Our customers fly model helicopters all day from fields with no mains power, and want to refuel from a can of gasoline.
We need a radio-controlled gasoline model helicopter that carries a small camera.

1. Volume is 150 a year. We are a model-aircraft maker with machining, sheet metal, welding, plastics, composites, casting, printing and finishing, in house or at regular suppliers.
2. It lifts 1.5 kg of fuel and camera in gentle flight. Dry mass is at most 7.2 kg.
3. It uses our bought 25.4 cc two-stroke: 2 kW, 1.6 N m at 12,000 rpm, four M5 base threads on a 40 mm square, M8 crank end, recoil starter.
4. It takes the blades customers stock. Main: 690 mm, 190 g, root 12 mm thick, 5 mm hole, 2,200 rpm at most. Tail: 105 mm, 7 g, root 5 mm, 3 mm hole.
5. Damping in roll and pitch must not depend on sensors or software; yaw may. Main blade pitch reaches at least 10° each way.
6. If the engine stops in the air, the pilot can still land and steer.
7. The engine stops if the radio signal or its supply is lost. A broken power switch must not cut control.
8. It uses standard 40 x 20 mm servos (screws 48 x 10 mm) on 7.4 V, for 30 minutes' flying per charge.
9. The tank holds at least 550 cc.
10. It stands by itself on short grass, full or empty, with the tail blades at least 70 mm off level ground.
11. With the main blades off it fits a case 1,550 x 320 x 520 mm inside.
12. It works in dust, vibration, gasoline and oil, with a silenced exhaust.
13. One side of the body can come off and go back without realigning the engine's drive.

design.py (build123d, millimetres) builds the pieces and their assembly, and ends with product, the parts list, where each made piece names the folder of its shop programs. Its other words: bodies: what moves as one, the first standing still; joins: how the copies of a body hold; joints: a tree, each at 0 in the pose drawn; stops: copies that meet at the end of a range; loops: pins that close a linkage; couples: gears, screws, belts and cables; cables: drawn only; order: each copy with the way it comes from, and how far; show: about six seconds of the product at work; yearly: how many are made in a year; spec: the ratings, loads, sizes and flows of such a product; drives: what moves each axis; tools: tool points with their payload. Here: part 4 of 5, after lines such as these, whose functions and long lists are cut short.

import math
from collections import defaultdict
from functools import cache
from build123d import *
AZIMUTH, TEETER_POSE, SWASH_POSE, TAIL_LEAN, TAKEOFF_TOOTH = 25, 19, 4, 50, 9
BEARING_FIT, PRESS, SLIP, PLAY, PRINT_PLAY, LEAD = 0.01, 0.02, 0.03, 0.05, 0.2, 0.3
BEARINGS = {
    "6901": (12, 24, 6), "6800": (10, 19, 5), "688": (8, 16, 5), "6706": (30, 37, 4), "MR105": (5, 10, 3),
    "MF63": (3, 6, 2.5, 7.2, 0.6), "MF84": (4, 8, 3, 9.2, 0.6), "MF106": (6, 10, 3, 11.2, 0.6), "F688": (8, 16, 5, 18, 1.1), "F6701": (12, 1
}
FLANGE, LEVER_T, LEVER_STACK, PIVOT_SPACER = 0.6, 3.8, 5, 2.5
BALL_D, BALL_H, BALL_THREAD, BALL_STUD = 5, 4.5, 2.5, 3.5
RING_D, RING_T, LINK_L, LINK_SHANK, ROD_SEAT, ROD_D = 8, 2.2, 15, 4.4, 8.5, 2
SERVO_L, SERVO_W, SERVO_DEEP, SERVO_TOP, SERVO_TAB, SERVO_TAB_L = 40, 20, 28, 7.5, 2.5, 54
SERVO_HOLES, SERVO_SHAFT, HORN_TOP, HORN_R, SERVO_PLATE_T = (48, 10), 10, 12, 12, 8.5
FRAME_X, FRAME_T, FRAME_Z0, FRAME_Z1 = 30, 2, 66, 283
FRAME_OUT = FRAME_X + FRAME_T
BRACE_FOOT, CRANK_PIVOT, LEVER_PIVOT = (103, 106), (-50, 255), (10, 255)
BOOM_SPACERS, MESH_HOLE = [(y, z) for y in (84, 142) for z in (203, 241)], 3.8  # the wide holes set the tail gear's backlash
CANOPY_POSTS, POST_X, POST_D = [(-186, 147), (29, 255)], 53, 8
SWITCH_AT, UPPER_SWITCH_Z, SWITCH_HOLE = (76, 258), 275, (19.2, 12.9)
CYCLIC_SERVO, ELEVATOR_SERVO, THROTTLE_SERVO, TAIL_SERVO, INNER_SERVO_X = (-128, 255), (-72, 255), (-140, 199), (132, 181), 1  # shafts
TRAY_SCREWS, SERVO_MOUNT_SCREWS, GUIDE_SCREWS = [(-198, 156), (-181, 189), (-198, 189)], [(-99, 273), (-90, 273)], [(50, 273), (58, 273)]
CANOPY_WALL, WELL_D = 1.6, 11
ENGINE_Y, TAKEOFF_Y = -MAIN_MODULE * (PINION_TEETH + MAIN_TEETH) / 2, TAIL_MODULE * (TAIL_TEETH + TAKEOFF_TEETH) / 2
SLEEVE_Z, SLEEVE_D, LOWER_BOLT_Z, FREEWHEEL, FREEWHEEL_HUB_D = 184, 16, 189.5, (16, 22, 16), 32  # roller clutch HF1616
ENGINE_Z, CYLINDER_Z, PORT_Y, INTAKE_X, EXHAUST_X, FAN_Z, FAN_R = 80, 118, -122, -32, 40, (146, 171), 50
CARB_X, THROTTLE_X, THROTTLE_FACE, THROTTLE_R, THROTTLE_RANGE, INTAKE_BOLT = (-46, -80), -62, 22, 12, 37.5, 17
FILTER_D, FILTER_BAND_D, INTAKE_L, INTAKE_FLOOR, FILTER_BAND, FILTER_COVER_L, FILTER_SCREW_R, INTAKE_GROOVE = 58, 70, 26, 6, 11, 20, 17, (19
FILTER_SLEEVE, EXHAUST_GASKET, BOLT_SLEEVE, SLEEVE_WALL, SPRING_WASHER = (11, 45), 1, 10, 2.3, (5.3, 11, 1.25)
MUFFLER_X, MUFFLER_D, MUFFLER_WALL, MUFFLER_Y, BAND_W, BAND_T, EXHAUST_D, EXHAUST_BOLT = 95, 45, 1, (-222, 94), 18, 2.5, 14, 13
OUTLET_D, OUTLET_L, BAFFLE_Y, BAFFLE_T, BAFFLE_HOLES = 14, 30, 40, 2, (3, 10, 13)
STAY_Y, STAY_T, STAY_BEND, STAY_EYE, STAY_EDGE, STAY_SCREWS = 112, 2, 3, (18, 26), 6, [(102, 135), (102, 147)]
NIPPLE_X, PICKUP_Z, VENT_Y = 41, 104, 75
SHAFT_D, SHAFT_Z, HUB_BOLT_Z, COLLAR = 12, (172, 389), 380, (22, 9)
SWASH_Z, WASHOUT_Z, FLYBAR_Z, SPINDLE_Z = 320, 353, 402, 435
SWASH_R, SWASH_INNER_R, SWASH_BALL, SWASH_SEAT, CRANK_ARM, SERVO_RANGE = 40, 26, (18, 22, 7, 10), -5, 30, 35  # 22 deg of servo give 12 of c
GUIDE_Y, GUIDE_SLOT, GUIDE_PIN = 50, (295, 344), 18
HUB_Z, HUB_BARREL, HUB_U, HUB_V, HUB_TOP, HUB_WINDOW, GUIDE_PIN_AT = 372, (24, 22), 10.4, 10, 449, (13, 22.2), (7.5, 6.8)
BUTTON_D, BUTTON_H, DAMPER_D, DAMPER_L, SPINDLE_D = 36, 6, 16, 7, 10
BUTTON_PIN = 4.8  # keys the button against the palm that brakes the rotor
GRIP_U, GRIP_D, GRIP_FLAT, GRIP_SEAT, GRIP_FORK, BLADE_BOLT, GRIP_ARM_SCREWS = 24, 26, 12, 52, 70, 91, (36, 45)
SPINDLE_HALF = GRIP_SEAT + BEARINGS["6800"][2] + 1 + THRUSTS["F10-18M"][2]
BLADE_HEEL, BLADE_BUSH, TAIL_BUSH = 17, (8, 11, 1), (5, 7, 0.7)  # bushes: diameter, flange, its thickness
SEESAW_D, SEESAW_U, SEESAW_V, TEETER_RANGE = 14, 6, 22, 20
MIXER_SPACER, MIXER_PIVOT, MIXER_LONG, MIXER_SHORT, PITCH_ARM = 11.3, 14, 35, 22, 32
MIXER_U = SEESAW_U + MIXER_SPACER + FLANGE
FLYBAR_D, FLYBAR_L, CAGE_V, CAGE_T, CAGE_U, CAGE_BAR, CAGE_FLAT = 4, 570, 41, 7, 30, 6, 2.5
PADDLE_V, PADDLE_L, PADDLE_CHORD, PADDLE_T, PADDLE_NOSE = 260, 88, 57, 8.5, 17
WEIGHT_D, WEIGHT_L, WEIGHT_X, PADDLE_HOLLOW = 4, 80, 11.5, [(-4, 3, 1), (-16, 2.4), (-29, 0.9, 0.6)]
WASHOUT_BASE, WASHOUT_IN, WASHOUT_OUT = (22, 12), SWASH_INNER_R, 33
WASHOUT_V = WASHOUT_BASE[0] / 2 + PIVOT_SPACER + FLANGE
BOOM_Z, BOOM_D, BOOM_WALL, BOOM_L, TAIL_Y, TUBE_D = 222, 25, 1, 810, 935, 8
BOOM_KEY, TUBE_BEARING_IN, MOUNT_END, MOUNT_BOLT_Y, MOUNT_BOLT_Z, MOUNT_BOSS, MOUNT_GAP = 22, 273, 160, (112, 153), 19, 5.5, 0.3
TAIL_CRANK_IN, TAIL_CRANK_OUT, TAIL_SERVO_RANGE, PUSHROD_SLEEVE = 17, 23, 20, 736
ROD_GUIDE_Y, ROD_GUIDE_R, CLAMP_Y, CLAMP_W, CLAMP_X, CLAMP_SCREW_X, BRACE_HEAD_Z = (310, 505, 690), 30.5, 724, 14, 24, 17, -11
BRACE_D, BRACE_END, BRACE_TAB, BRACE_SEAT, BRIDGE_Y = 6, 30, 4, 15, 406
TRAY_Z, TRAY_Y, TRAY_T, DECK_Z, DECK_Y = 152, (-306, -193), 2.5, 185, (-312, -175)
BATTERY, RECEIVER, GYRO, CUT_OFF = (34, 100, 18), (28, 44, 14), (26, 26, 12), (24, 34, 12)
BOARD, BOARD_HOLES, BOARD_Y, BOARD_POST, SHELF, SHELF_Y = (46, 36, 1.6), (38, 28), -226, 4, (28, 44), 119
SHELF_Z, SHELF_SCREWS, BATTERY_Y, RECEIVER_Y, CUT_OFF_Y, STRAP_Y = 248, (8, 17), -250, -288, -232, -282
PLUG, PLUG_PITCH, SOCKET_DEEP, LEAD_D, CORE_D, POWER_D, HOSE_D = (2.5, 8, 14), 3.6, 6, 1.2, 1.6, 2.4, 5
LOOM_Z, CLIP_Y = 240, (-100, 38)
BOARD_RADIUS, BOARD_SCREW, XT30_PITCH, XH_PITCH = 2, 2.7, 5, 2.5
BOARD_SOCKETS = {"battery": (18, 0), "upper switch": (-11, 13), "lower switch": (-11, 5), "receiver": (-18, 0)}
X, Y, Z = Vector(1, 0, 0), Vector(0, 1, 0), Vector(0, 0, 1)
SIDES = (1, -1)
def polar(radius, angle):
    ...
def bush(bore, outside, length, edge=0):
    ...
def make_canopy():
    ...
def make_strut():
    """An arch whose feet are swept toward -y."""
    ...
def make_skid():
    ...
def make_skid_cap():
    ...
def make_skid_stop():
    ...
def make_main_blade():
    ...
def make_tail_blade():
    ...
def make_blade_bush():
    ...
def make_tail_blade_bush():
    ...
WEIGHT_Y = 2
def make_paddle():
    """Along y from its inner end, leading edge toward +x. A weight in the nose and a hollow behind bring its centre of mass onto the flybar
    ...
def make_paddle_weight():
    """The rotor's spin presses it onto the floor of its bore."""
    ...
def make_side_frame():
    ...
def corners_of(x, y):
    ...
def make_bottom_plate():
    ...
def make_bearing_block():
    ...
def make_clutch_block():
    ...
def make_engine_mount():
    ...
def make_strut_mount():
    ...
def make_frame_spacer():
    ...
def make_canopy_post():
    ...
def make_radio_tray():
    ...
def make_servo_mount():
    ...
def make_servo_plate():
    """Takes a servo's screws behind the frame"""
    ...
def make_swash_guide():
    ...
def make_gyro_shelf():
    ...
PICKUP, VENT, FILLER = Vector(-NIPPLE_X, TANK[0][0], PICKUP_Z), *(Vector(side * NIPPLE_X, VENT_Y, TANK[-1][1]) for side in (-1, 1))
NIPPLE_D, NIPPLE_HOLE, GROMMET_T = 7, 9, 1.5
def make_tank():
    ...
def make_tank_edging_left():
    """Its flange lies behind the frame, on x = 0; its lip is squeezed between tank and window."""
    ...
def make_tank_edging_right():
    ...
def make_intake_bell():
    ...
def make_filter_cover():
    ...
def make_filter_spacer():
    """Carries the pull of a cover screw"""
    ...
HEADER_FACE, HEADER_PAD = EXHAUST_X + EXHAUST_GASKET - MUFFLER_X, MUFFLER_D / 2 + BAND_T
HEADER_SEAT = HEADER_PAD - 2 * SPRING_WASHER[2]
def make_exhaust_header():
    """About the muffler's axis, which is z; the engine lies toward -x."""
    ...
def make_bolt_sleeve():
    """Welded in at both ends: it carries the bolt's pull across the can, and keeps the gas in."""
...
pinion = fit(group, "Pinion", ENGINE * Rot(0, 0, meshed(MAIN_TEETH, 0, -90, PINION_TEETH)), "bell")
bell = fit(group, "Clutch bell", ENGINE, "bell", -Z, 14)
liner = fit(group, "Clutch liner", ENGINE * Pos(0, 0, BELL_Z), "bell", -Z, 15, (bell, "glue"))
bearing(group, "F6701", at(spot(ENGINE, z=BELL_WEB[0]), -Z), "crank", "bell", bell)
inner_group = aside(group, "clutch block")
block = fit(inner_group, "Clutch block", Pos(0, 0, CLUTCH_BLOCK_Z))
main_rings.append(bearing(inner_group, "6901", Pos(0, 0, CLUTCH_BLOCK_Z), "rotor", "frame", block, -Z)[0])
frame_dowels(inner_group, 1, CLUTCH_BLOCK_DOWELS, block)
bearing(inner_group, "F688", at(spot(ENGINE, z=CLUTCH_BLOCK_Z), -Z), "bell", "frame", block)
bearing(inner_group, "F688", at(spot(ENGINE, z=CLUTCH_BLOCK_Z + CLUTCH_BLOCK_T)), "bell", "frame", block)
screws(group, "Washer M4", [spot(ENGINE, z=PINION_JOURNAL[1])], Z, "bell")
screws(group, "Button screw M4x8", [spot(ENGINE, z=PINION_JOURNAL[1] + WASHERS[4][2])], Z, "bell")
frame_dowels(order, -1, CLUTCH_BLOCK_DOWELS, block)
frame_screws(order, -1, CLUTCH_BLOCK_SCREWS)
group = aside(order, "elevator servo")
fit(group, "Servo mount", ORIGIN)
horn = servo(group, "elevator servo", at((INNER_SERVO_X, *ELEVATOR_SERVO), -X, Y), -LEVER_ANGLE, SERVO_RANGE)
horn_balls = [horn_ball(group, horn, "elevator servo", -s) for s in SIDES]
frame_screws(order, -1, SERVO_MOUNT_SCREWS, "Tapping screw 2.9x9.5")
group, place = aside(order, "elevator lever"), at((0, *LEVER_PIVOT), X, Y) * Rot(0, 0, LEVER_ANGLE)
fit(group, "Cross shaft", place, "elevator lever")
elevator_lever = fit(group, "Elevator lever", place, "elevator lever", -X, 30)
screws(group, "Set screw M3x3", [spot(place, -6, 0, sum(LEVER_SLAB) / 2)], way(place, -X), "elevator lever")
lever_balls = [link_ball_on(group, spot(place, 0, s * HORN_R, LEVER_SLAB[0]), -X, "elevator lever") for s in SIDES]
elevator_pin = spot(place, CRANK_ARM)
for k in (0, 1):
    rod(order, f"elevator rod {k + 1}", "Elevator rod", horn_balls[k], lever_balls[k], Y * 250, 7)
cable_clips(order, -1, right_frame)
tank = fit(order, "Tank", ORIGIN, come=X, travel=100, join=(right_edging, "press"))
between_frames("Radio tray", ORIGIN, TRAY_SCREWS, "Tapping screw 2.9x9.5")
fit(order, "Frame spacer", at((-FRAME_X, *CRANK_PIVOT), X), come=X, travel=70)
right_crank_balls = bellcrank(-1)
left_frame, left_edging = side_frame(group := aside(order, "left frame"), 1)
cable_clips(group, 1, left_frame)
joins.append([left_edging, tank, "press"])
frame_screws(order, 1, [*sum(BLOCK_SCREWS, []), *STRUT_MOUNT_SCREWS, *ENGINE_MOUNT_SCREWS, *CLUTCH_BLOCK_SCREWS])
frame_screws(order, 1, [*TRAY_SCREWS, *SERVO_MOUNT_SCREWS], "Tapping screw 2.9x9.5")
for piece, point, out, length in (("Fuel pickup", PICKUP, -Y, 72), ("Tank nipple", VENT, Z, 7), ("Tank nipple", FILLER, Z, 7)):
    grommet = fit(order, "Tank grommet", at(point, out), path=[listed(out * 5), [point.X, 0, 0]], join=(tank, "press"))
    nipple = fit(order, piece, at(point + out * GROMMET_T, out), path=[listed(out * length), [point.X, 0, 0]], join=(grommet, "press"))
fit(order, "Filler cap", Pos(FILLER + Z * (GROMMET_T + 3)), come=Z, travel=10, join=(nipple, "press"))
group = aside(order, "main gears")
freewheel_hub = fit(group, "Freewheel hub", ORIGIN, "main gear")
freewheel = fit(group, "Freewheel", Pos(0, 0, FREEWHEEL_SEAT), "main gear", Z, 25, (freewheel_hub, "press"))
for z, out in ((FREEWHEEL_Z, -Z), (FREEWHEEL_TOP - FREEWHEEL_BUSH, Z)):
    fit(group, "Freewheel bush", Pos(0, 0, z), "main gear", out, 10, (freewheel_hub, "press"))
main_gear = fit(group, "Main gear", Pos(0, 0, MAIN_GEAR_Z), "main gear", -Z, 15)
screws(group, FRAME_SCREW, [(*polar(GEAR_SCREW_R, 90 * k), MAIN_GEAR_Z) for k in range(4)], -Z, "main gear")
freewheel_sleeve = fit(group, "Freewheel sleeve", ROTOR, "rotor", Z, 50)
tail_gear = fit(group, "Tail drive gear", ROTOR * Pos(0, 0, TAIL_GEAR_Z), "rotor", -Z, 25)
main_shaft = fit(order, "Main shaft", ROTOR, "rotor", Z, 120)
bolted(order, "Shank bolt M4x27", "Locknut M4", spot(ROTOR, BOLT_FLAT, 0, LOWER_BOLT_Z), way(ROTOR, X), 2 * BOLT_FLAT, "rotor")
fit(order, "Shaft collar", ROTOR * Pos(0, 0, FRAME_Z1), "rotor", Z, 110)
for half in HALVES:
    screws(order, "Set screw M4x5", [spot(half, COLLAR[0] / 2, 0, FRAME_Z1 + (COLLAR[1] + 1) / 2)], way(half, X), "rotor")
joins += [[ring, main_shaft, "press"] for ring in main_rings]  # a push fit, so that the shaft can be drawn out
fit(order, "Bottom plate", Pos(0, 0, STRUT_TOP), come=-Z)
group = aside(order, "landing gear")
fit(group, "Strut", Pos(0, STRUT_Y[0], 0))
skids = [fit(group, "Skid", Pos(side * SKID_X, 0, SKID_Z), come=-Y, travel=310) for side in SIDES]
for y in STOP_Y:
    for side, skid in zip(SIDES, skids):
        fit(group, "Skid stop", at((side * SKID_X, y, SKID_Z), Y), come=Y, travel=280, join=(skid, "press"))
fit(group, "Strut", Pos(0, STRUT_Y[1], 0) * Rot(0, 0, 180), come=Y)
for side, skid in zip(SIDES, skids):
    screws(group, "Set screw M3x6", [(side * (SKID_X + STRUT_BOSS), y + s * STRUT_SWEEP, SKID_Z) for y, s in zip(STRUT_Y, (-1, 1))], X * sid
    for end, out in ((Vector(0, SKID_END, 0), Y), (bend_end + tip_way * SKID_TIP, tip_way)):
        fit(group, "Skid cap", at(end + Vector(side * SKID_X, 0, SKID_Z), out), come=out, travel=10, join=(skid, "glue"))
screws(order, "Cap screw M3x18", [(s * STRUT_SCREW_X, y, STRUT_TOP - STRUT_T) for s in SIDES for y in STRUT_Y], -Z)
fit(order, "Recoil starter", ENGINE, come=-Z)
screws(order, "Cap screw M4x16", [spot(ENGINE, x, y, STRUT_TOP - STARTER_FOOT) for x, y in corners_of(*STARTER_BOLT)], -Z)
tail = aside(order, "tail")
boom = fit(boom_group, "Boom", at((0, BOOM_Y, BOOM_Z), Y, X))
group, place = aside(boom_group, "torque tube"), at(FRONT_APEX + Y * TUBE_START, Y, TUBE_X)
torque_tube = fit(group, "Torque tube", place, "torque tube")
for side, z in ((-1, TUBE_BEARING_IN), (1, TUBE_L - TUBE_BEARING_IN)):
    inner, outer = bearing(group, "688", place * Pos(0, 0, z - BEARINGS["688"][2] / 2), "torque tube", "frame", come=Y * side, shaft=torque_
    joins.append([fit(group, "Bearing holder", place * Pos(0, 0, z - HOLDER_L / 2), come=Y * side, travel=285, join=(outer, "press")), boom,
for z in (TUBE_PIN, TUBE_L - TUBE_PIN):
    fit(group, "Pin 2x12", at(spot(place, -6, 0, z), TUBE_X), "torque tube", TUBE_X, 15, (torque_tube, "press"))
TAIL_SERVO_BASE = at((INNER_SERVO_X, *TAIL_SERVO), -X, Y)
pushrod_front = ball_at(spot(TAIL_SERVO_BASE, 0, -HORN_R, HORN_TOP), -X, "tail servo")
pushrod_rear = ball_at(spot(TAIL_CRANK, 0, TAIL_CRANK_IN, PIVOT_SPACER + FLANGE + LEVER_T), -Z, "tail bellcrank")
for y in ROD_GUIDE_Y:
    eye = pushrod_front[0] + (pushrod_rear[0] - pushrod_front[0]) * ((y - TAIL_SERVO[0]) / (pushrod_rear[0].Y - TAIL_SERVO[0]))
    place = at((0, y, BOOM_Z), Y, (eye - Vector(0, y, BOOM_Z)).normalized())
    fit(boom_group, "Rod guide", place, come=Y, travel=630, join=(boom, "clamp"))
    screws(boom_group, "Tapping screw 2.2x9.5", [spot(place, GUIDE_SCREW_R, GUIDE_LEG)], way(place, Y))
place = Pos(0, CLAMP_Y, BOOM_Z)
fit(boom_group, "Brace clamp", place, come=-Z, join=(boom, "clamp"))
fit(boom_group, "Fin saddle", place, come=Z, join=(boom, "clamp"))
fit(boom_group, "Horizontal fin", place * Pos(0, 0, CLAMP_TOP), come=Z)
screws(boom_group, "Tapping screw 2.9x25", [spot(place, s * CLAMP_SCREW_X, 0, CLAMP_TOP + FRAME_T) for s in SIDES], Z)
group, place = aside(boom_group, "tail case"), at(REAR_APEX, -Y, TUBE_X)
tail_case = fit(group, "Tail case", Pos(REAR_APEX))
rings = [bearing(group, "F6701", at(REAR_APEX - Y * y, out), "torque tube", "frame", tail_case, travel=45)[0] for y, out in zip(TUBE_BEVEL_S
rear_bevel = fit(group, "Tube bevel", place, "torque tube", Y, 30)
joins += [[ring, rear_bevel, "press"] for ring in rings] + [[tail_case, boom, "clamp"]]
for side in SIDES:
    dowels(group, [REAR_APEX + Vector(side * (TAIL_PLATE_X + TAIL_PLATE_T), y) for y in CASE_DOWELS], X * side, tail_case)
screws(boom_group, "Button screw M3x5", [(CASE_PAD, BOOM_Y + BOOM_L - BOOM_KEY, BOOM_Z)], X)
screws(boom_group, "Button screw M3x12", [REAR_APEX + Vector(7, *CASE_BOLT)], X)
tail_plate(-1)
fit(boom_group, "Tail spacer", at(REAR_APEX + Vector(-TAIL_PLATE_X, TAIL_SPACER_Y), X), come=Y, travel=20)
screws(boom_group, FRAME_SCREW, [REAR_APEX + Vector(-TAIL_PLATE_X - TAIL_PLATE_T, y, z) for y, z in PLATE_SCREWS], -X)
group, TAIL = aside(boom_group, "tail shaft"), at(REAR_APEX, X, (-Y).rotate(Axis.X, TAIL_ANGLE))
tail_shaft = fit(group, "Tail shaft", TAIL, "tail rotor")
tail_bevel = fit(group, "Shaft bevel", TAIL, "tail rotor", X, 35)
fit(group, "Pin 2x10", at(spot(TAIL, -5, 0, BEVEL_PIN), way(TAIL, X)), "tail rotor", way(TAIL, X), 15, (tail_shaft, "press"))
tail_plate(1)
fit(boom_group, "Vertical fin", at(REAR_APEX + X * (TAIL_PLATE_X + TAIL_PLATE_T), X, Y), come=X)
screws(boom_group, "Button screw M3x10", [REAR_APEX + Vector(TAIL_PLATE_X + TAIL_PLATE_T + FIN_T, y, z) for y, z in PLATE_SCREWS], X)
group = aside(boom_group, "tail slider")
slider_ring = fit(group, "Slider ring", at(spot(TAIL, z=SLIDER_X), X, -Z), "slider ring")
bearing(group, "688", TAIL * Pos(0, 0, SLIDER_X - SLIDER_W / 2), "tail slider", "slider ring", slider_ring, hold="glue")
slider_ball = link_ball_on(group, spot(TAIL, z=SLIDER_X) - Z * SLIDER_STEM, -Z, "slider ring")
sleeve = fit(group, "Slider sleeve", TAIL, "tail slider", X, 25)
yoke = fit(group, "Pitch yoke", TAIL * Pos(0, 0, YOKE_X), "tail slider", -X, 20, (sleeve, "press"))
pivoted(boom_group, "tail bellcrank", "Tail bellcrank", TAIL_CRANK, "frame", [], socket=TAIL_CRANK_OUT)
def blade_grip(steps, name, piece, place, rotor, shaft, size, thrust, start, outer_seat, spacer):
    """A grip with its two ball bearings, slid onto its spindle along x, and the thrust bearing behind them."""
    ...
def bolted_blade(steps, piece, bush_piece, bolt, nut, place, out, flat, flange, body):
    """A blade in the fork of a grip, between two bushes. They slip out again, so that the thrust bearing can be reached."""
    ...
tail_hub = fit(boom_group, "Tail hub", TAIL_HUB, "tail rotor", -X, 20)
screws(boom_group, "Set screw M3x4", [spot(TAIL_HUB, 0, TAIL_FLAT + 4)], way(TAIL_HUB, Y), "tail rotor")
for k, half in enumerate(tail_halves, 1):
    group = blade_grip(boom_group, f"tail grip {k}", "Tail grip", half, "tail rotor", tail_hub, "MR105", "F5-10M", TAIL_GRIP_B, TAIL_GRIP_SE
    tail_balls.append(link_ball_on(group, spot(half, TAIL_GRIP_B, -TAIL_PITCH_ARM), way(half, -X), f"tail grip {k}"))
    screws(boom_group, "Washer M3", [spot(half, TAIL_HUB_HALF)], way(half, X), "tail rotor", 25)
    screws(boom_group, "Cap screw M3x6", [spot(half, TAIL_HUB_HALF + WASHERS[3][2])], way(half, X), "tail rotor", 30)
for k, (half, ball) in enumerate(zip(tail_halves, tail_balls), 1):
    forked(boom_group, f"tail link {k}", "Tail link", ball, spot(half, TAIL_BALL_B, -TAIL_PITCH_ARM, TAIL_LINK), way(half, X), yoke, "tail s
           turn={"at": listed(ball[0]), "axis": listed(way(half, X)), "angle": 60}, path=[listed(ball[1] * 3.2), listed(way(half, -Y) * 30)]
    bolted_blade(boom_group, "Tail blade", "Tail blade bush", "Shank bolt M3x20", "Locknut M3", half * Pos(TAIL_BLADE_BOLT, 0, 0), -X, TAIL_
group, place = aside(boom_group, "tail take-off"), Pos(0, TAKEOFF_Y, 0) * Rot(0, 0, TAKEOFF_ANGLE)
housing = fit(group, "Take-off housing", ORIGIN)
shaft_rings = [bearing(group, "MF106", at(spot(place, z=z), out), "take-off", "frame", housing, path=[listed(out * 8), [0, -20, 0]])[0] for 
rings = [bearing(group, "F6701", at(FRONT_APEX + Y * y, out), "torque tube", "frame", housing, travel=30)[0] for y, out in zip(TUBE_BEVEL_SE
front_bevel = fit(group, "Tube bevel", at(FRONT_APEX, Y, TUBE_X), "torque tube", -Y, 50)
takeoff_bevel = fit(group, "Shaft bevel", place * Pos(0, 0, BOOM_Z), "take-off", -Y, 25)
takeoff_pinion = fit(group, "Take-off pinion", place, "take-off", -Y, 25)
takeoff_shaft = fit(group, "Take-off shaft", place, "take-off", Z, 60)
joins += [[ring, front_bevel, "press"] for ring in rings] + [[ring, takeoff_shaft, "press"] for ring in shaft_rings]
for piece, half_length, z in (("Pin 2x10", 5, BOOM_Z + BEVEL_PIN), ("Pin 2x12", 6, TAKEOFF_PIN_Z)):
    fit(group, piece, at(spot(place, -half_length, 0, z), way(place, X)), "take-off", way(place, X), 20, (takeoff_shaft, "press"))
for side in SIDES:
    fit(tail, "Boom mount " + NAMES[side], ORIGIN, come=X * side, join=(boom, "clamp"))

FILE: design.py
for y, z in MOUNT_BOLTS:
    bolted(tail, "Cap screw M3x16", "Locknut M3", (MOUNT_BOSS, y, z), X, 2 * MOUNT_BOSS)
step(tail, [copy("Frame spacer", at((-FRAME_X, y, z), X)) for y, z in BOOM_SPACERS], X, 65)
tail_horn = servo(tail, "tail servo", TAIL_SERVO_BASE, 0, TAIL_SERVO_RANGE, "Tail servo")
horn_ball(tail, tail_horn, "tail servo", -1)
fit(tail, "Ball link", link_at(pushrod_front, pushrod_rear), "tail pushrod", path=[[-4.5, 0, 0], [0, 0, -4], [-30, 0, 0]])
place = rod_joints("tail pushrod", "Tail pushrod", pushrod_front, pushrod_rear)
group = aside(tail, "tail pushrod")
pushrod = fit(group, "Tail pushrod", place, "tail pushrod")
fit(group, "Pushrod sleeve", place * Pos(0, 0, -PUSHROD_SLEEVE / 2), "tail pushrod", way(place), 780, (pushrod, "glue"))
step(tail, ["@tail pushrod"], way(place), 850)
fit(tail, "Ball link", link_at(pushrod_rear, pushrod_front), "tail pushrod", way(place), 60)
link_ball_on(tail, pushrod_rear[0] + Z * BALL_H, -Z, "tail bellcrank")
shelf = fit(tail, "Gyro shelf", Pos(0, SHELF_Y, SHELF_Z), come=Z)
screws(tail, "Tapping screw 2.2x6.5", [(x, SHELF_Y + y, SHELF_Z + FRAME_T) for x, y in corners_of(*SHELF_SCREWS)], Z)
GYRO_AT = Pos(0, SHELF_Y, SHELF_Z + FRAME_T)
gyro = fit(tail, "Gyro", GYRO_AT, come=Z, join=(shelf, "glue"))  # on foam tape, like the receiver; their plugs hold by their contacts' friction
for x in GYRO_PLUG_X:
    fit(tail, "Servo plug", GYRO_AT * Pos(x, -GYRO[1] / 2, GYRO[2] / 2), come=-Y, travel=10, join=(gyro, "press"))
step(order, ["@tail"], Y, 110)
for side in SIDES:
    frame_screws(order, side, BOOM_SPACERS)

group, flat_way = aside(order, "braces"), Vector(0, BRACE_WAY.Y, BRACE_WAY.Z).normalized()
bridge = fit(group, "Brace bridge", at((0, BRIDGE_AT.Y, BRIDGE_AT.Z), flat_way, X))
for side in SIDES:
    start, end, along = (Vector(side * v.X, v.Y, v.Z) for v in (BRACE_FROM, BRACE_TO, BRACE_WAY))
    brace = fit(group, "Brace", at((start + end) / 2 - along * BRACE_L / 2, along), come=along, travel=330, join=(bridge, "glue"))
    for point, s in ((start, 1), (end, -1)):
        fit(group, "Brace end", at(point, X * side * s, flat_way * s), come=along * -s, travel=20, join=(brace, "glue"))
step(order, ["@braces"], path=[[0, 12, -40], [0, 0, -60]])
fit(order, "Frame spacer", at((-FRAME_X, *BRACE_FOOT), X), come=(Y - Z).normalized())
for side in SIDES:
    screws(order, "Button screw M3x12", [(side * (FRAME_OUT + BRACE_TAB), *BRACE_FOOT)], X * side)
    screws(order, "Tapping screw 2.9x13", [(side * (CLAMP_X + BRACE_TAB), CLAMP_Y, BOOM_Z + BRACE_HEAD_Z)], X * side)

# Swashplate and washout
group, place = aside(order, "swashplate"), ROTOR * Pos(0, 0, SWASH_NOW)
outer_ring = fit(group, "Swash outer ring", Pos(0, 0, SWASH_NOW), "swash outer ring")
ring, _ = bearing(group, "6706", Pos(0, 0, SWASH_NOW + SWASH_SEAT - BEARINGS["6706"][2]), "swash inner ring", "swash outer ring", outer_ring, hold="glue")
inner_group = aside(group, "swash inner ring")
inner_ring = fit(inner_group, "Swash inner ring", place, "swash inner ring")
step(inner_group, [copy("Swash pivot ball", place, "swash ball"), race := copy("Swash pivot race", place, "swash inner ring")], Z, 15)
joins += [[ring, inner_ring, "glue"], [race, inner_ring, "press"]]
inner_balls = [link_ball_on(inner_group, spot(place, *polar(SWASH_INNER_R - BALL_H, a)), way(place, Vector(*polar(1, a))), "swash inner ring") for a in (0, 90, 180, 270)]
step(group, ["@swash inner ring"], Z, 20)
outer_balls = [link_ball_on(group, (*polar(SWASH_R - BALL_H, a), SWASH_NOW), Vector(*polar(1, a)), "swash outer ring", "Guide ball" if a == 90 else "Link ball") for a in SWASH_ARMS]
step(order, ["@swashplate"], Z, 80)
joint("swash lift", "slide", "rotor", "swash ball", place.position, Z)
joint("swash", "ball", "swash ball", "swash inner ring", place.position, Z)
joint("swash bearing", "hinge", "swash inner ring", "swash outer ring", spot(place, z=SWASH_SEAT - 2), Z)
forked(order, "elevator link", "Elevator link", outer_balls[0], elevator_pin, X, elevator_lever, "elevator lever", path=[[0, GUIDE_PIN + 3, 0], [0, 0, 70]])
fit(order, "Swash guide", ORIGIN, path=[[0, 12, 0], [0, 0, 60]])
for side in SIDES:
    frame_screws(order, side, GUIDE_SCREWS, "Tapping screw 2.9x9.5")

group, WASHOUT_NOW = aside(order, "washout"), washout_height(WASHOUT_ANGLE, SWASH_NOW)
fit(group, "Washout base", ROTOR * Pos(0, 0, WASHOUT_NOW), "washout base")
washout_arms = [pivoted(group, f"washout arm {k}", "Washout arm", at(spot(half, 0, WASHOUT_BASE[0] / 2, WASHOUT_NOW), way(half, Y), way(half, X)) * Rot(0, 0, -WASHOUT_ANGLE), "washout base", [(-WASHOUT_OUT, 0, -1)]) for k, half in enumerate(HALVES, 1)]
step(order, ["@washout"], Z, 50)
joint("washout", "slide", "rotor", "washout base", (0, 0, WASHOUT_NOW), Z)
for k, (half, (arm, place, _)) in enumerate(zip(HALVES, washout_arms), 1):
    forked(order, f"washout link {k}", "Washout link", inner_balls[2 * k - 2], spot(place, WASHOUT_IN, 0, -WASHOUT_V), way(half, -Y), arm, f"washout arm {k}",
           turn={"at": listed(inner_balls[2 * k - 2][0]), "axis": listed(way(half, Y)), "angle": 12}, path=[listed(way(half, Vector(3.05, 0, -0.65))), listed(way(half, Vector(6.4, 0, 30)))])

# Rotor head
head, SEESAW = aside(order, "head"), ROTOR * Pos(0, 0, FLYBAR_Z) * Rot(TEETER_POSE, 0, 0)
hub = fit(head, "Rotor hub", ROTOR, "rotor")
for half in HALVES:
    fit(head, "Pin 2x30", at(spot(half, *GUIDE_PIN_AT, HUB_Z + 6), -Z), "rotor", -Z, 10, (hub, "press"))
seesaw_halves, group = (SEESAW, SEESAW * Rot(0, 0, 180)), aside(head, "seesaw")
seesaw = fit(group, "Seesaw", SEESAW, "seesaw")
for half in seesaw_halves:
    bearing(group, "MF84", at(spot(half, 0, SEESAW_V), way(half, Y)), "flybar", "seesaw", seesaw)
step(head, ["@seesaw"], way(SEESAW, Y), 45)
for k, half in enumerate(seesaw_halves, 1):
    out = way(half, X)
    fit(head, "Pivot spacer", at(spot(half, SEESAW_U), out), "seesaw", out, 12)
    bearing(head, "MF63", at(spot(half, HUB_U), out), "seesaw", "rotor", hub)
    pivot_screw(head, f"teeter screw {k}", FRAME_SCREW, spot(half, HUB_U + FLANGE), out, "seesaw")
    step(head, [f"@teeter screw {k}"], out, 12)
joint("teeter", "hinge", "rotor", "seesaw", SEESAW.position, way(ROTOR, X), range=[-TEETER_RANGE - TEETER_POSE, TEETER_RANGE - TEETER_POSE], holds_by="load")  # it swings free, and its own spin holds it in flight
fit(head, "Flybar", at(SEESAW.position, way(SEESAW, Y)), "flybar", way(SEESAW, Y), FLYBAR_L / 2 + 30)
joint("flybar pitch", "hinge", "seesaw", "flybar", SEESAW.position, way(SEESAW, Y))
mixer_balls, cage_balls, pitch_balls = [], [], []
for k, (half, angle) in enumerate(zip(HALVES, MIXER_ANGLES), 1):
    base = at(spot(seesaw_halves[k - 1], SEESAW_U, -MIXER_PIVOT), way(half, X), way(half, Y)) * Rot(0, 0, angle)
    mixer_balls.append(pivoted(head, f"mixing arm {k}", "Mixing arm", base, "seesaw", [(*b, -1) for b in MIXER_BALLS], ("Mixer spacer", MIXER_SPACER), "Button screw M3x20")[2])
dampers = [fit(head, "Damper", at(spot(half, HUB_BARREL[1] - DAMPER_L, 0, SPINDLE_Z), way(half, X)), "rotor", way(half, X), 12, (hub, "press")) for half in HALVES]
spindle = fit(head, "Spindle", at((0, 0, SPINDLE_Z), way(ROTOR, X)), "rotor", way(ROTOR, X), 95)
joins += [[damper, spindle, "press"] for damper in dampers]  # the spindle rocks a few degrees in the rubber
grip_places = [half * Pos(0, 0, SPINDLE_Z) * Rot(angle, 0, 0) for half, angle in zip(HALVES, GRIP_ANGLES)]

for k, place in enumerate(grip_places, 1):
    name, out = f"grip {k}", way(place, X)
    fit(head, "Damper washer", at(spot(place, HUB_BARREL[1] + 0.5), out), "rotor", out, 45)
    group = blade_grip(head, name, "Main grip", place, "rotor", spindle, "6800", "F10-18M", GRIP_U, GRIP_SEAT, ("Thrust spacer", 1))
    fit(group, "Grip arm", place, name, way(place, -Y), 15)
    screws(group, "Cap screw M3x8", [spot(place, u, -GRIP_FLAT - GRIP_ARM_FOOT) for u in GRIP_ARM_SCREWS], way(place, -Y), name)
    pitch_balls.append(link_ball_on(group, spot(place, MIXER_U, -PITCH_ARM), -out, name))
    fit(head, "Spindle washer", at(spot(place, SPINDLE_HALF), out), "rotor", out, 45)
    screws(head, "Cap screw M6x12", [spot(place, SPINDLE_HALF + 2)], out, "rotor", 50)
    rod(head, f"pitch rod {k}", "Pitch rod", mixer_balls[k - 1][1], pitch_balls[-1], way(HALVES[k - 1], -Y) * 3 + Z * 40)
fit(head, "Pin 2x6", ROTOR * Pos(BUTTON_PIN, 0, HUB_TOP - 4), "rotor", Z, 10, (hub, "press"))
fit(head, "Head button", ROTOR * Pos(0, 0, HUB_TOP), "rotor", Z, 15)
screws(head, "Cap screw M3x10", [(0, 0, HUB_TOP + 3)], Z, "rotor")
step(order, ["@head"], Z, 50)
bolted(order, "Shank bolt M4x27", "Locknut M4", spot(ROTOR, 0, HUB_V, HUB_BOLT_Z), way(ROTOR, Y), 2 * HUB_V, "rotor")
for k, half in enumerate(HALVES):
    rod(order, f"mixer rod {k + 1}", "Mixer rod", mixer_balls[k][0], inner_balls[2 * k + 1], way(half, Y) * 60 - Z * 15, 3.1)
for half in seesaw_halves:
    out = way(half, Y)
    fit(order, "Flybar spacer", at(spot(half, 0, SEESAW_V + FLANGE), out), "flybar", out, FLYBAR_L / 2)
    fit(order, "Cage arm", at(spot(half, 0, CAGE_V), out, way(half, -X)), "flybar", out, FLYBAR_L / 2)
    screws(order, "Set screw M3x3", [spot(half, 0, CAGE_V + CAGE_T / 2, FLYBAR_D / 2 + 3)], way(half), "flybar")
for half in seesaw_halves:
    fit(order, "Cage bar", at(spot(half, -CAGE_U, -CAGE_V), way(half, Y), way(half, -X)), "flybar", way(half, -X), 20)
    cage_balls.append(link_ball_on(order, spot(half, -CAGE_U - CAGE_FLAT), way(half, -X), "flybar"))
for k, half in enumerate(seesaw_halves, 1):
    screws(order, "Button screw M3x12", [spot(half, s * CAGE_U, CAGE_V + CAGE_T) for s in SIDES], way(half, Y), "flybar")
    screws(order, "Thin nut M4", [spot(half, 0, PADDLE_V - FLYBAR_D / 2)], way(half, Y), "flybar", 30)
    group, place = aside(order, f"paddle {k}"), half * Pos(0, PADDLE_V, 0)
    paddle = fit(group, "Paddle", place, "flybar")
    fit(group, "Paddle weight", at(spot(place, WEIGHT_X, WEIGHT_Y + WEIGHT_L / 2), way(half, Y)), "flybar", way(half, -Y), WEIGHT_L + 10, (paddle, "glue"))
    step(order, [f"@paddle {k}"], way(half, Y), 30)
for k in (0, 1):
    rod(order, f"flybar rod {k + 1}", "Flybar rod", cage_balls[k], washout_arms[k][2][0])

# Servos, bellcranks and switches
fit(order, "Servo plate", at((-FRAME_X, *THROTTLE_SERVO), -X, -Z), path=[[8, 0, 0], [0, -12, 0], [0, -8, 16], [0, -120, 30]])
horn = servo(order, "throttle servo", at((-FRAME_OUT, *THROTTLE_SERVO), -X, -Z), 0, THROTTLE_RANGE, "Throttle servo")
throttle_horn_ball = horn_ball(order, horn, "throttle servo", 1)
for side, swash_ball in zip(SIDES, outer_balls[1:]):
    name, out = NAMES[side], X * side
    fit(order, "Servo plate", at((side * FRAME_X, *CYCLIC_SERVO), out, Y), come=-Y, travel=100)
    horn = servo(order, name + " servo", at((side * FRAME_OUT, *CYCLIC_SERVO), out, Y), side * CRANK_ANGLE, SERVO_RANGE)
    horn_balls = [horn_ball(order, horn, name + " servo", s) for s in SIDES]
    crank_balls = bellcrank(side) if side > 0 else right_crank_balls
    for k in (0, 1):
        rod(order, f"{name} servo rod {k + 1}", "Servo rod", horn_balls[k], crank_balls[k])
    rod(order, name + " swash rod", "Swash rod", crank_balls[2], swash_ball)
    fit(order, "Stop switch" if side > 0 else "Power switch", at((side * FRAME_OUT, *SWITCH_AT), out, Y), come=out, travel=25, join=(left_frame if side > 0 else right_frame, "press"))  # snaps in by its own lugs
fit(order, "Power switch", at((-FRAME_OUT, SWITCH_AT[0], UPPER_SWITCH_Z), -X, Y), come=-X, travel=25, join=(right_frame, "press"))  # in series with the lower one

# Carburettor, air filter and muffler
PORT_AXIS = Vector(0, PORT_Y, CYLINDER_Z)
INTAKE, place = at(PORT_AXIS + X * CARB_X[1], -X, Z), at(PORT_AXIS + Vector(THROTTLE_X, -THROTTLE_FACE), -Y, X)
group = aside(order, "intake")  # threaded on its two screws, like the air filter
fit(group, "Intake bell", INTAKE)
screws(group, "Cap screw M5x65", [spot(INTAKE, s * INTAKE_BOLT, 0, INTAKE_FLOOR) for s in SIDES], -X)
step(group, [copy("Carburettor", Pos(PORT_AXIS)), copy("Throttle", place, "throttle")], X, 65)
fit(group, "Insulator", Pos(PORT_AXIS), come=X, travel=30)
step(order, ["@intake"], -X, 30)
joint("throttle", "hinge", "frame", "throttle", PORT_AXIS + X * THROTTLE_X, Y)
rod(order, "throttle rod", "Throttle rod", throttle_horn_ball, link_ball_on(order, spot(place, THROTTLE_R), -Y, "throttle"), Vector(0, -30, 0))
group = aside(order, "air filter")
fit(group, "Filter cover", INTAKE * Pos(0, 0, INTAKE_L + FILTER_BAND))
screws(group, "Cap screw M4x55", [spot(INTAKE, 0, s * FILTER_SCREW_R, INTAKE_L + FILTER_BAND + FILTER_COVER_L) for s in SIDES], -X)
step(group, [copy("Filter spacer", INTAKE * Pos(0, s * FILTER_SCREW_R, INTAKE_FLOOR)) for s in SIDES], X, 60)
fit(group, "Filter sleeve", INTAKE * Pos(0, 0, FILTER_SLEEVE[0]), come=X, travel=60)
fit(group, "Filter element", INTAKE * Pos(0, 0, INTAKE_L), come=X)
step(order, ["@air filter"], -X)
group, MUFFLER = aside(order, "muffler"), at(PORT_AXIS + X * MUFFLER_X, Y, X)
can = fit(group, "Muffler tube", MUFFLER)
header = fit(group, "Exhaust header", MUFFLER, come=-Y, travel=120, join=(can, "weld"))
for side in SIDES:
    fit(group, "Bolt sleeve", at(spot(MUFFLER, HEADER_FACE, side * EXHAUST_BOLT), X), come=X, travel=85, join=(header, "weld"))
fit(group, "Baffle", at((MUFFLER_X, BAFFLE_Y, CYLINDER_Z), Y, X), come=Y, travel=60, join=(can, "weld"))
for piece, y, out in zip(("Muffler cap", "Muffler outlet"), MUFFLER_Y, (-Y, Y)):
    fit(group, piece, at((MUFFLER_X, y, CYLINDER_Z), out), come=out, travel=10, join=(can, "weld"))
fit(order, "Exhaust gasket", at(PORT_AXIS + X * EXHAUST_X, X, Z), come=X)
step(order, ["@muffler"], X)
for k in (0, 1):  # two in series take up the 0.2 by which the hot header outgrows its screws; drawn flat
    step(order, [copy("Spring washer", at(spot(MUFFLER, HEADER_SEAT + k * SPRING_WASHER[2], s * EXHAUST_BOLT), X)) for s in SIDES], X, 10)
screws(order, "Cap screw M5x90", [spot(MUFFLER, HEADER_PAD, s * EXHAUST_BOLT) for s in SIDES], X)
group, place = aside(order, "muffler stay"), at((MUFFLER_X, STAY_Y, CYLINDER_Z), -Y, X)
fit(group, "Muffler stay", place)
fit(group, "Outlet grommet", place, come=Y, travel=10)
step(order, ["@muffler stay"], Y, 30)
for y, z in STAY_SCREWS:
    bolted(order, "Button screw M3x10", "Locknut M3", (FRAME_OUT + STAY_T, y, z), X, STAY_T + FRAME_T, aside_by=Y * 60)

# Radio, canopy and blades
tray = "Radio tray-1"
fit(order, "Power board", Pos(0, BOARD_Y, DECK_Z + BOARD_POST), come=Z)
screws(order, "Tapping screw 2.2x6.5", [(x, BOARD_Y + y, DECK_Z + BOARD_POST + BOARD[2]) for x, y in corners_of(BOARD_HOLES[0] / 2, BOARD_HOLES[1] / 2)], Z)
RECEIVER_AT, CUT_OFF_AT = at((0, RECEIVER_Y, DECK_Z), Z, -X), at((0, CUT_OFF_Y, TRAY_Z - TRAY_T), -Z, -X)
for piece, place, (_, length, height), sockets in (("Receiver", RECEIVER_AT, RECEIVER, PLUG_X), ("Ignition cut-off", CUT_OFF_AT, CUT_OFF, [0])):
    unit = fit(order, piece, place, come=way(place), join=(tray, "glue"))
    for x in sockets:
        fit(order, "Servo plug", place * Pos(x, -length / 2, height / 2), come=way(place, -Y), travel=10, join=(unit, "press"))
battery = fit(order, "Battery", Pos(0, BATTERY_Y, TRAY_Z), come=-Y, travel=110)
joins.append([fit(order, "Battery strap", Pos(0, STRAP_Y, 0), in_place="wound", join=(tray, "tie")), battery, "tie"])
fit(order, "Canopy", ORIGIN, come=-Y, travel=380)
for side in SIDES:
    step(order, [copy("Canopy grommet", at((side * (POST_X + CANOPY_WALL), y, z), X * side)) for y, z in CANOPY_POSTS], X * side, 15)
    screws(order, "Button screw M3x10", [(side * (POST_X + CANOPY_WALL + 1.5), y, z) for y, z in CANOPY_POSTS], X * side, travel=30)
for k, place in enumerate(grip_places, 1):
    bolted_blade(order, "Main blade", "Blade bush", "Shank bolt M5x35", "Locknut M5", place * Pos(BLADE_BOLT, 0, 0), way(place), GRIP_FLAT, BLADE_BUSH[2], f"grip {k}")


# ---------------------------------------------------------------- leads and hoses

def cable(d, finish, *stations):
    return {"d": d, "finish": finish, "through": [["frame", listed(Vector(point)), listed(Vector(heading).normalized())] for point, heading in stations]}


def flat_lead(stations):
    """Cores side by side, minus, plus and signal; they leave their plug one above the other."""
    headings, normals = [Vector(heading).normalized() for _, heading in stations], [Z]
    for before, after in zip(headings, headings[1:]):
        normals.append(normals[-1] - (before + after) * (normals[-1].dot(after) / (1 + before.dot(after))))
    return [cable(LEAD_D, colour + " rubber", *[(Vector(point) + normal * LEAD_D * (k - 1), heading) for (point, heading), normal in zip(stations, normals)]) for k, colour in enumerate(("black", "red", "white"))]


BOARD_TOP, OVER_BOARD = DECK_Z + BOARD_POST + BOARD[2], 204
RECEIVER_PLUG = (RECEIVER_Y + RECEIVER[1] / 2 - SOCKET_DEEP + PLUG[2], DECK_Z + RECEIVER[2] / 2)
CUT_OFF_Z = TRAY_Z - TRAY_T - CUT_OFF[2] / 2
SERVO_FRONT, SERVO_INSIDE = SERVO_SHAFT + SERVO_L / 2, FRAME_OUT - SERVO_DEEP + 4
GYRO_PLUG = (SHELF_Y - GYRO[1] / 2 + SOCKET_DEEP - PLUG[2], SHELF_Z + FRAME_T + GYRO[2] / 2)
SWITCH_TABS = [(FRAME_OUT - 17.1, SWITCH_AT[0] + s * 3.5, SWITCH_AT[1]) for s in (-1, 1)]


def from_receiver(channel, *stations):
    """A lead from its plug in the receiver, aft over the board."""
    x = PLUG_X[channel]
    return flat_lead([((x, *RECEIVER_PLUG), Y), *[((x, BOARD_Y + s * 14, OVER_BOARD), Y) for s in (-1, 1)], *stations])


def socket(name, dx=0, dy=0, height=9):
    x, y = BOARD_SOCKETS[name]
    return Vector(x + dx, BOARD_Y + y + dy, BOARD_TOP + height)


def through_clips(x):
    front, rear = CLIP_Y
    return [((x, y, LOOM_Z), Y) for y in (front - 4, (front + rear) / 2, rear + 4)]


def to_switch(side, k):
    """The end of a core that runs aft along a frame to a switch's tab."""
    x, y, z = SWITCH_TABS[k]
    return [*through_clips(side * (25 + side - 2 * k)), ((side * 8, 61, z + 3 - k * 2), (-side, 1.5, 0.8)), ((side * (8 - k * 2), y - 3, z + 1), (side * 0.3, 1, -0.3)), ((side * x, y, z), X * side)]


def to_upper_switch(k):
    """Along the right frame, then up behind the swashplate's guide."""
    x, y, _ = SWITCH_TABS[k]
    return [*through_clips(2 * k - 28), ((2 * k - 17, 64.5, 263), (0.2, 0.5, 1)), ((4 * k - 8, y - 3, UPPER_SWITCH_Z + 1), (-0.3, 1, -0.3)), ((-x, y, UPPER_SWITCH_Z), -X)]


def power_lead(name, *stations):
    """Two cores of 1.5 mm2 to an XT30 on the board; each station also says which way the black one lies from the red one."""
    x = BOARD_SOCKETS[name][0]
    return [cable(POWER_D, colour + " rubber", *[(Vector(point) + Vector(apart) * (s * POWER_D * 0.6), heading) for point, heading, apart in stations],
                  ((x, BOARD_Y - 14, BOARD_TOP + 23 + s * XT30_PITCH / 2), Y), (socket(name, 0, s * XT30_PITCH / 2), -Z)) for s, colour in ((-1, "red"), (1, "black"))]


cables = [
    *flat_lead([((PLUG_X[0], *RECEIVER_PLUG), Y), ((-18, -249, 192), -X), ((-28, -249, 180), -Z), ((-28, -254, 156), (0, -0.4, -1)), ((-12, -269, CUT_OFF_Z), X), ((0, CUT_OFF_Y - CUT_OFF[1] / 2 + SOCKET_DEEP - PLUG[2], CUT_OFF_Z), Y)]),
    *from_receiver(1, ((-12, -166, 202), Y), ((-12, THROTTLE_SERVO[0] - SERVO_W / 2, 202), Y)),
    *from_receiver(2, ((-SERVO_INSIDE, -174, 238), (0, 1, 4)), ((-SERVO_INSIDE, CYCLIC_SERVO[0] - SERVO_FRONT, CYCLIC_SERVO[1]), Y)),
    *from_receiver(3, ((SERVO_INSIDE, -174, 238), (0, 1, 4)), ((SERVO_INSIDE, CYCLIC_SERVO[0] - SERVO_FRONT, CYCLIC_SERVO[1]), Y)),
    *from_receiver(4, ((12, -150, 236), Y), ((15, -126, 237), Y), ((16, -113, 248), (0, 1, 4)), ((16, ELEVATOR_SERVO[0] - SERVO_FRONT, ELEVATOR_SERVO[1] + 2), Y)),
    *from_receiver(5, ((14, -140, 230), Y), *through_clips(21.5), ((12, 58, 246), (-1, 1.5, 0.5)), ((0, 78, 251), (-1, 2, 0.3)), ((GYRO_PLUG_X[0], *GYRO_PLUG), Y)),
    *flat_lead([((GYRO_PLUG_X[1], *GYRO_PLUG), -Y), ((15, 91, GYRO_PLUG[1]), X), ((23, 100, GYRO_PLUG[1] - 1), Y), ((23, 141, 253), Y), ((23, 158, 236), -Z), ((23, 158, 197), -Z), ((23, TAIL_SERVO[0] + SERVO_SHAFT, TAIL_SERVO[1]), -Y)]),
    *power_lead("battery", ((4, BATTERY_Y - BATTERY[1] / 2, TRAY_Z + 9), -Y, -X), ((17, -315, 165), (1, 0, 0.4), -Y), ((30, -300, 178), (0, 1, 0.7), X), ((24, -262, 205), (-0.2, 1, 0.6), (1, 0, 1))),
    *power_lead("receiver", ((-RECEIVER[0] / 2, RECEIVER_Y, RECEIVER_PLUG[1]), -X, Z), ((-28, RECEIVER_Y + 16, 199), (0, 1, 0.4), Z)),
    # Of these four cores the middle two meet on the board, and keep apart the outer two, which would cut the radio by touching
    *[cable(CORE_D, "red rubber", (socket("upper switch", XH_PITCH * (k - 0.5), height=6), Z), ((2 * k - 18, -190, 222), (-0.2, 1, 0.7)), *[((2 * k - 19, y, LOOM_Z - 3), Y) for y in (-160, -127)], *to_upper_switch(k)) for k in (0, 1)],
    *[cable(CORE_D, "red rubber", (socket("lower switch", XH_PITCH * (k - 0.5), height=6), Z), ((2 * k - 14, -190, 226), (-0.2, 1, 0.7)), *[((2 * k - 15, y, LOOM_Z - 3), Y) for y in (-160, -127)], *to_switch(-1, k)) for k in (0, 1)],
    *[cable(CORE_D, "blue rubber", ((CUT_OFF[0] / 2, CUT_OFF_Y - 6 + 4 * k, CUT_OFF_Z), X), *[((28, CUT_OFF_Y - 6 + 4 * k, z), Z) for z in (160, 184)], ((26 - 2 * k, -212, 204), (0, 1, 0.5)),
            *[((26 - 2 * k, y, LOOM_Z - 4), Y) for y in (-160, -127)], *to_switch(1, k)) for k in (0, 1)],
    *[cable(CORE_D, "black rubber", ((-6 - 2 * k, CUT_OFF_Y + CUT_OFF[1] / 2, CUT_OFF_Z), Y), ((-8 - 2 * k, -191, CUT_OFF_Z), Y), ((-10 - 2 * k, ENGINE_Y - 101, FAN_Z[0] + 8), Y)) for k in (0, 1)],
    cable(5, "black rubber", ((16, ENGINE_Y - 101, FAN_Z[0] + 8), -Y), ((20, ENGINE_Y - 115, 138), -Z), ((8, ENGINE_Y - 120, CYLINDER_Z), -X)),
    # Gasoline hose of 3 bore, stretched over the 4 mm nipples and wired on; drawn from their tips
    cable(HOSE_D, "#d9c35a rubber", (PICKUP - Y * (GROMMET_T + 11), -Y), ((-54, -56, PICKUP_Z), (-0.4, -1, 0)), (PORT_AXIS + Vector(THROTTLE_X, 25, -12), -Y)),
    cable(HOSE_D, "#d9c35a rubber", (VENT + Z * (GROMMET_T + 11), Z), (VENT + Vector(0, 16, 28), Y), (VENT + Vector(-2, 32, 12), -Z), (VENT + Vector(-4, 32, -80), -Z)),
]


def make_elevator_rod():
    return wire_rod(ROD_D, ROD_LENGTHS["Elevator rod"])


def make_tail_pushrod():
    return wire_rod(ROD_D, ROD_LENGTHS["Tail pushrod"])


def make_pitch_rod():
    return wire_rod(ROD_D, ROD_LENGTHS["Pitch rod"])


def make_mixer_rod():
    return wire_rod(ROD_D, ROD_LENGTHS["Mixer rod"])


def make_flybar_rod():
    return wire_rod(ROD_D, ROD_LENGTHS["Flybar rod"])


def make_servo_rod():
    return wire_rod(ROD_D, ROD_LENGTHS["Servo rod"])


def make_swash_rod():
    return wire_rod(ROD_D, ROD_LENGTHS["Swash rod"])


def make_throttle_rod():
    return wire_rod(ROD_D, ROD_LENGTHS["Throttle rod"])


def copies(piece, shape):
    return [place * shape for place in places[piece]]


if __name__ == "__main__":
    assembly = Compound(children=[
        *copies("Side frame", make_side_frame()),  # Side frame
        *copies("Tank edging right", make_tank_edging_right()),  # Tank edging right
        *copies("Canopy post", make_canopy_post()),  # Canopy post
        *copies("Bearing block", make_bearing_block()),  # Bearing block
        *copies("Strut mount", make_strut_mount()),  # Strut mount
        *copies("Frame spacer", make_frame_spacer()),  # Frame spacer
        *copies("Engine", make_engine()),  # Engine
        *copies("Fan cover", make_fan_cover()),  # Fan cover
        *copies("Crankshaft", make_crankshaft()),  # Crankshaft
        *copies("Clutch", make_clutch()),  # Clutch
        *copies("Plug cap", make_plug_cap()),  # Plug cap

        *copies("Engine mount", make_engine_mount()),  # Engine mount
        *copies("Pinion", make_pinion()),  # Pinion
        *copies("Clutch bell", make_clutch_bell()),  # Clutch bell
        *copies("Clutch liner", make_clutch_liner()),  # Clutch liner
        *copies("Clutch block", make_clutch_block()),  # Clutch block
        *copies("Servo mount", make_servo_mount()),  # Servo mount
        *copies("Cross shaft", make_cross_shaft()),  # Cross shaft
        *copies("Elevator lever", make_elevator_lever()),  # Elevator lever
        *copies("Elevator rod", make_elevator_rod()),  # Elevator rod
        *copies("Ball link", make_ball_link()),  # Ball link
        *copies("Cable clip", make_cable_clip()),  # Cable clip
        *copies("Tank", make_tank()),  # Tank
        *copies("Radio tray", make_radio_tray()),  # Radio tray
        *copies("Tank edging left", make_tank_edging_left()),  # Tank edging left
        *copies("Tank grommet", make_tank_grommet()),  # Tank grommet
        *copies("Filler cap", make_filler_cap()),  # Filler cap
        *copies("Freewheel hub", make_freewheel_hub()),  # Freewheel hub
        *copies("Freewheel bush", make_freewheel_bush()),  # Freewheel bush
        *copies("Main gear", make_main_gear()),  # Main gear
        *copies("Freewheel sleeve", make_freewheel_sleeve()),  # Freewheel sleeve
        *copies("Tail drive gear", make_tail_drive_gear()),  # Tail drive gear
        *copies("Main shaft", make_main_shaft()),  # Main shaft
        *copies("Shaft collar", make_shaft_collar()),  # Shaft collar
        *copies("Bottom plate", make_bottom_plate()),  # Bottom plate
        *copies("Strut", make_strut()),  # Strut
        *copies("Skid", make_skid()),  # Skid
        *copies("Skid stop", make_skid_stop()),  # Skid stop
        *copies("Skid cap", make_skid_cap()),  # Skid cap
        *copies("Boom", make_boom()),  # Boom
        *copies("Torque tube", make_torque_tube()),  # Torque tube
        *copies("Bearing holder", make_bearing_holder()),  # Bearing holder
        *copies("Rod guide", make_rod_guide()),  # Rod guide
        *copies("Brace clamp", make_brace_clamp()),  # Brace clamp
        *copies("Fin saddle", make_fin_saddle()),  # Fin saddle
        *copies("Horizontal fin", make_horizontal_fin()),  # Horizontal fin
        *copies("Tail case", make_tail_case()),  # Tail case
        *copies("Tube bevel", make_tube_bevel()),  # Tube bevel
        *copies("Tail plate", make_tail_plate()),  # Tail plate
        *copies("Tail spacer", make_tail_spacer()),  # Tail spacer
        *copies("Tail shaft", make_tail_shaft()),  # Tail shaft
        *copies("Shaft bevel", make_shaft_bevel()),  # Shaft bevel
        *copies("Vertical fin", make_vertical_fin()),  # Vertical fin
        *copies("Slider ring", make_slider_ring()),  # Slider ring
        *copies("Slider sleeve", make_slider_sleeve()),  # Slider sleeve
        *copies("Pitch yoke", make_pitch_yoke()),  # Pitch yoke
        *copies("Pivot spacer", make_pivot_spacer()),  # Pivot spacer
        *copies("Tail bellcrank", make_tail_bellcrank()),  # Tail bellcrank
        *copies("Ball socket", make_ball_socket()),  # Ball socket
        *copies("Tail hub", make_tail_hub()),  # Tail hub
        *copies("Tail grip", make_tail_grip()),  # Tail grip
        *copies("Tail link", make_tail_link()),  # Tail link
        *copies("Tail blade", make_tail_blade()),  # Tail blade
        *copies("Tail blade bush", make_tail_blade_bush()),  # Tail blade bush
        *copies("Take-off housing", make_takeoff_housing()),  # Take-off housing
        *copies("Take-off shaft", make_takeoff_shaft()),  # Take-off shaft
        *copies("Take-off pinion", make_takeoff_pinion()),  # Take-off pinion
        *copies("Boom mount left", make_boom_mount_left()),  # Boom mount left
        *copies("Boom mount right", make_boom_mount_right()),  # Boom mount right
        *copies("Tail pushrod", make_tail_pushrod()),  # Tail pushrod
        *copies("Pushrod sleeve", make_pushrod_sleeve()),  # Pushrod sleeve
        *copies("Gyro shelf", make_gyro_shelf()),  # Gyro shelf
        *copies("Servo plug", make_servo_plug()),  # Servo plug
        *copies("Brace bridge", make_brace_bridge()),  # Brace bridge
        *copies("Brace", make_brace()),  # Brace
        *copies("Brace end", make_brace_end()),  # Brace end
        *copies("Swash outer ring", make_swash_outer_ring()),  # Swash outer ring
        *copies("Swash inner ring", make_swash_inner_ring()),  # Swash inner ring
        *copies("Elevator link", make_elevator_link()),  # Elevator link
        *copies("Swash guide", make_swash_guide()),  # Swash guide
        *copies("Washout base", make_washout_base()),  # Washout base
        *copies("Washout arm", make_washout_arm()),  # Washout arm
        *copies("Washout link", make_washout_link()),  # Washout link
        *copies("Rotor hub", make_rotor_hub()),  # Rotor hub
        *copies("Seesaw", make_seesaw()),  # Seesaw
        *copies("Flybar", make_flybar()),  # Flybar
        *copies("Mixer spacer", make_mixer_spacer()),  # Mixer spacer
        *copies("Mixing arm", make_mixing_arm()),  # Mixing arm
        *copies("Damper", make_damper()),  # Damper
        *copies("Spindle", make_spindle()),  # Spindle
        *copies("Damper washer", make_damper_washer()),  # Damper washer
        *copies("Main grip", make_main_grip()),  # Main grip
        *copies("Thrust spacer", make_thrust_spacer()),  # Thrust spacer
        *copies("Grip arm", make_grip_arm()),  # Grip arm
        *copies("Spindle washer", make_spindle_washer()),  # Spindle washer
        *copies("Pitch rod", make_pitch_rod()),  # Pitch rod
        *copies("Head button", make_head_button()),  # Head button
        *copies("Mixer rod", make_mixer_rod()),  # Mixer rod
        *copies("Flybar spacer", make_flybar_spacer()),  # Flybar spacer
        *copies("Cage arm", make_cage_arm()),  # Cage arm
        *copies("Cage bar", make_cage_bar()),  # Cage bar
        *copies("Paddle", make_paddle()),  # Paddle
        *copies("Paddle weight", make_paddle_weight()),  # Paddle weight
        *copies("Flybar rod", make_flybar_rod()),  # Flybar rod
        *copies("Servo plate", make_servo_plate()),  # Servo plate
        *copies("Bellcrank", make_bellcrank()),  # Bellcrank
        *copies("Servo rod", make_servo_rod()),  # Servo rod
        *copies("Swash rod", make_swash_rod()),  # Swash rod
        *copies("Insulator", make_insulator()),  # Insulator
        *copies("Carburettor", make_carburettor()),  # Carburettor
        *copies("Throttle", make_throttle()),  # Throttle
        *copies("Intake bell", make_intake_bell()),  # Intake bell
        *copies("Throttle rod", make_throttle_rod()),  # Throttle rod
        *copies("Filter spacer", make_filter_spacer()),  # Filter spacer
        *copies("Filter cover", make_filter_cover()),  # Filter cover
        *copies("Muffler tube", make_muffler_tube()),  # Muffler tube
        *copies("Exhaust header", make_exhaust_header()),  # Exhaust header
        *copies("Bolt sleeve", make_bolt_sleeve()),  # Bolt sleeve
        *copies("Baffle", make_baffle()),  # Baffle
        *copies("Muffler cap", make_muffler_cap()),  # Muffler cap
        *copies("Muffler outlet", make_muffler_outlet()),  # Muffler outlet
        *copies("Exhaust gasket", make_exhaust_gasket()),  # Exhaust gasket
        *copies("Muffler stay", make_muffler_stay()),  # Muffler stay
        *copies("Outlet grommet", make_outlet_grommet()),  # Outlet grommet
        *copies("Power board", make_power_board()),  # Power board
        *copies("Battery strap", make_battery_strap()),  # Battery strap
        *copies("Canopy", make_canopy()),  # Canopy
        *copies("Main blade", make_main_blade()),  # Main blade
        *copies("Blade bush", make_blade_bush()),  # Blade bush
        *copies("Bearing MF63 inner", make_ring("MF63", False)),  # Bearing MF63 inner
        *copies("Bearing MF63 outer", make_ring("MF63", True)),  # Bearing MF63 outer
        *copies("Bearing 6901 inner", make_ring("6901", False)),  # Bearing 6901 inner
        *copies("Bearing 6901 outer", make_ring("6901", True)),  # Bearing 6901 outer
        *copies("Bearing F6701 inner", make_ring("F6701", False)),  # Bearing F6701 inner
        *copies("Bearing F6701 outer", make_ring("F6701", True)),  # Bearing F6701 outer
        *copies("Bearing F688 inner", make_ring("F688", False)),  # Bearing F688 inner
        *copies("Bearing F688 outer", make_ring("F688", True)),  # Bearing F688 outer
        *copies("Swash servo case", make_servo_case()),  # Swash servo case
        *copies("Swash servo output", make_servo_output()),  # Swash servo output
        *copies("Link ball", link_ball(0)),  # Link ball
        *copies("Fuel pickup", tank_fitting(70)),  # Fuel pickup
        *copies("Tank nipple", tank_fitting(0)),  # Tank nipple
        *copies("Freewheel", bush(*FREEWHEEL, LEAD)),  # Freewheel
        *copies("Recoil starter", make_starter()),  # Recoil starter
        *copies("Bearing 688 inner", make_ring("688", False)),  # Bearing 688 inner
        *copies("Bearing 688 outer", make_ring("688", True)),  # Bearing 688 outer
        *copies("Bearing MF106 inner", make_ring("MF106", False)),  # Bearing MF106 inner
        *copies("Bearing MF106 outer", make_ring("MF106", True)),  # Bearing MF106 outer
        *copies("Bearing MR105 inner", make_ring("MR105", False)),  # Bearing MR105 inner
        *copies("Bearing MR105 outer", make_ring("MR105", True)),  # Bearing MR105 outer
        *copies("Thrust shim", bush(8, 9.9, 0.5)),  # Thrust shim
        *copies("Thrust bearing F5-10M housing washer", make_thrust_race("F5-10M", False)),  # Thrust bearing F5-10M housing washer
        *copies("Thrust bearing F5-10M shaft washer", make_thrust_race("F5-10M", True)),  # Thrust bearing F5-10M shaft washer
        *copies("Tail servo case", make_servo_case()),  # Tail servo case
        *copies("Tail servo output", make_servo_output()),  # Tail servo output
        *copies("Gyro", radio_box(GYRO, GYRO_PLUG_X)),  # Gyro
        *copies("Bearing 6706 inner", make_ring("6706", False)),  # Bearing 6706 inner
        *copies("Bearing 6706 outer", make_ring("6706", True)),  # Bearing 6706 outer
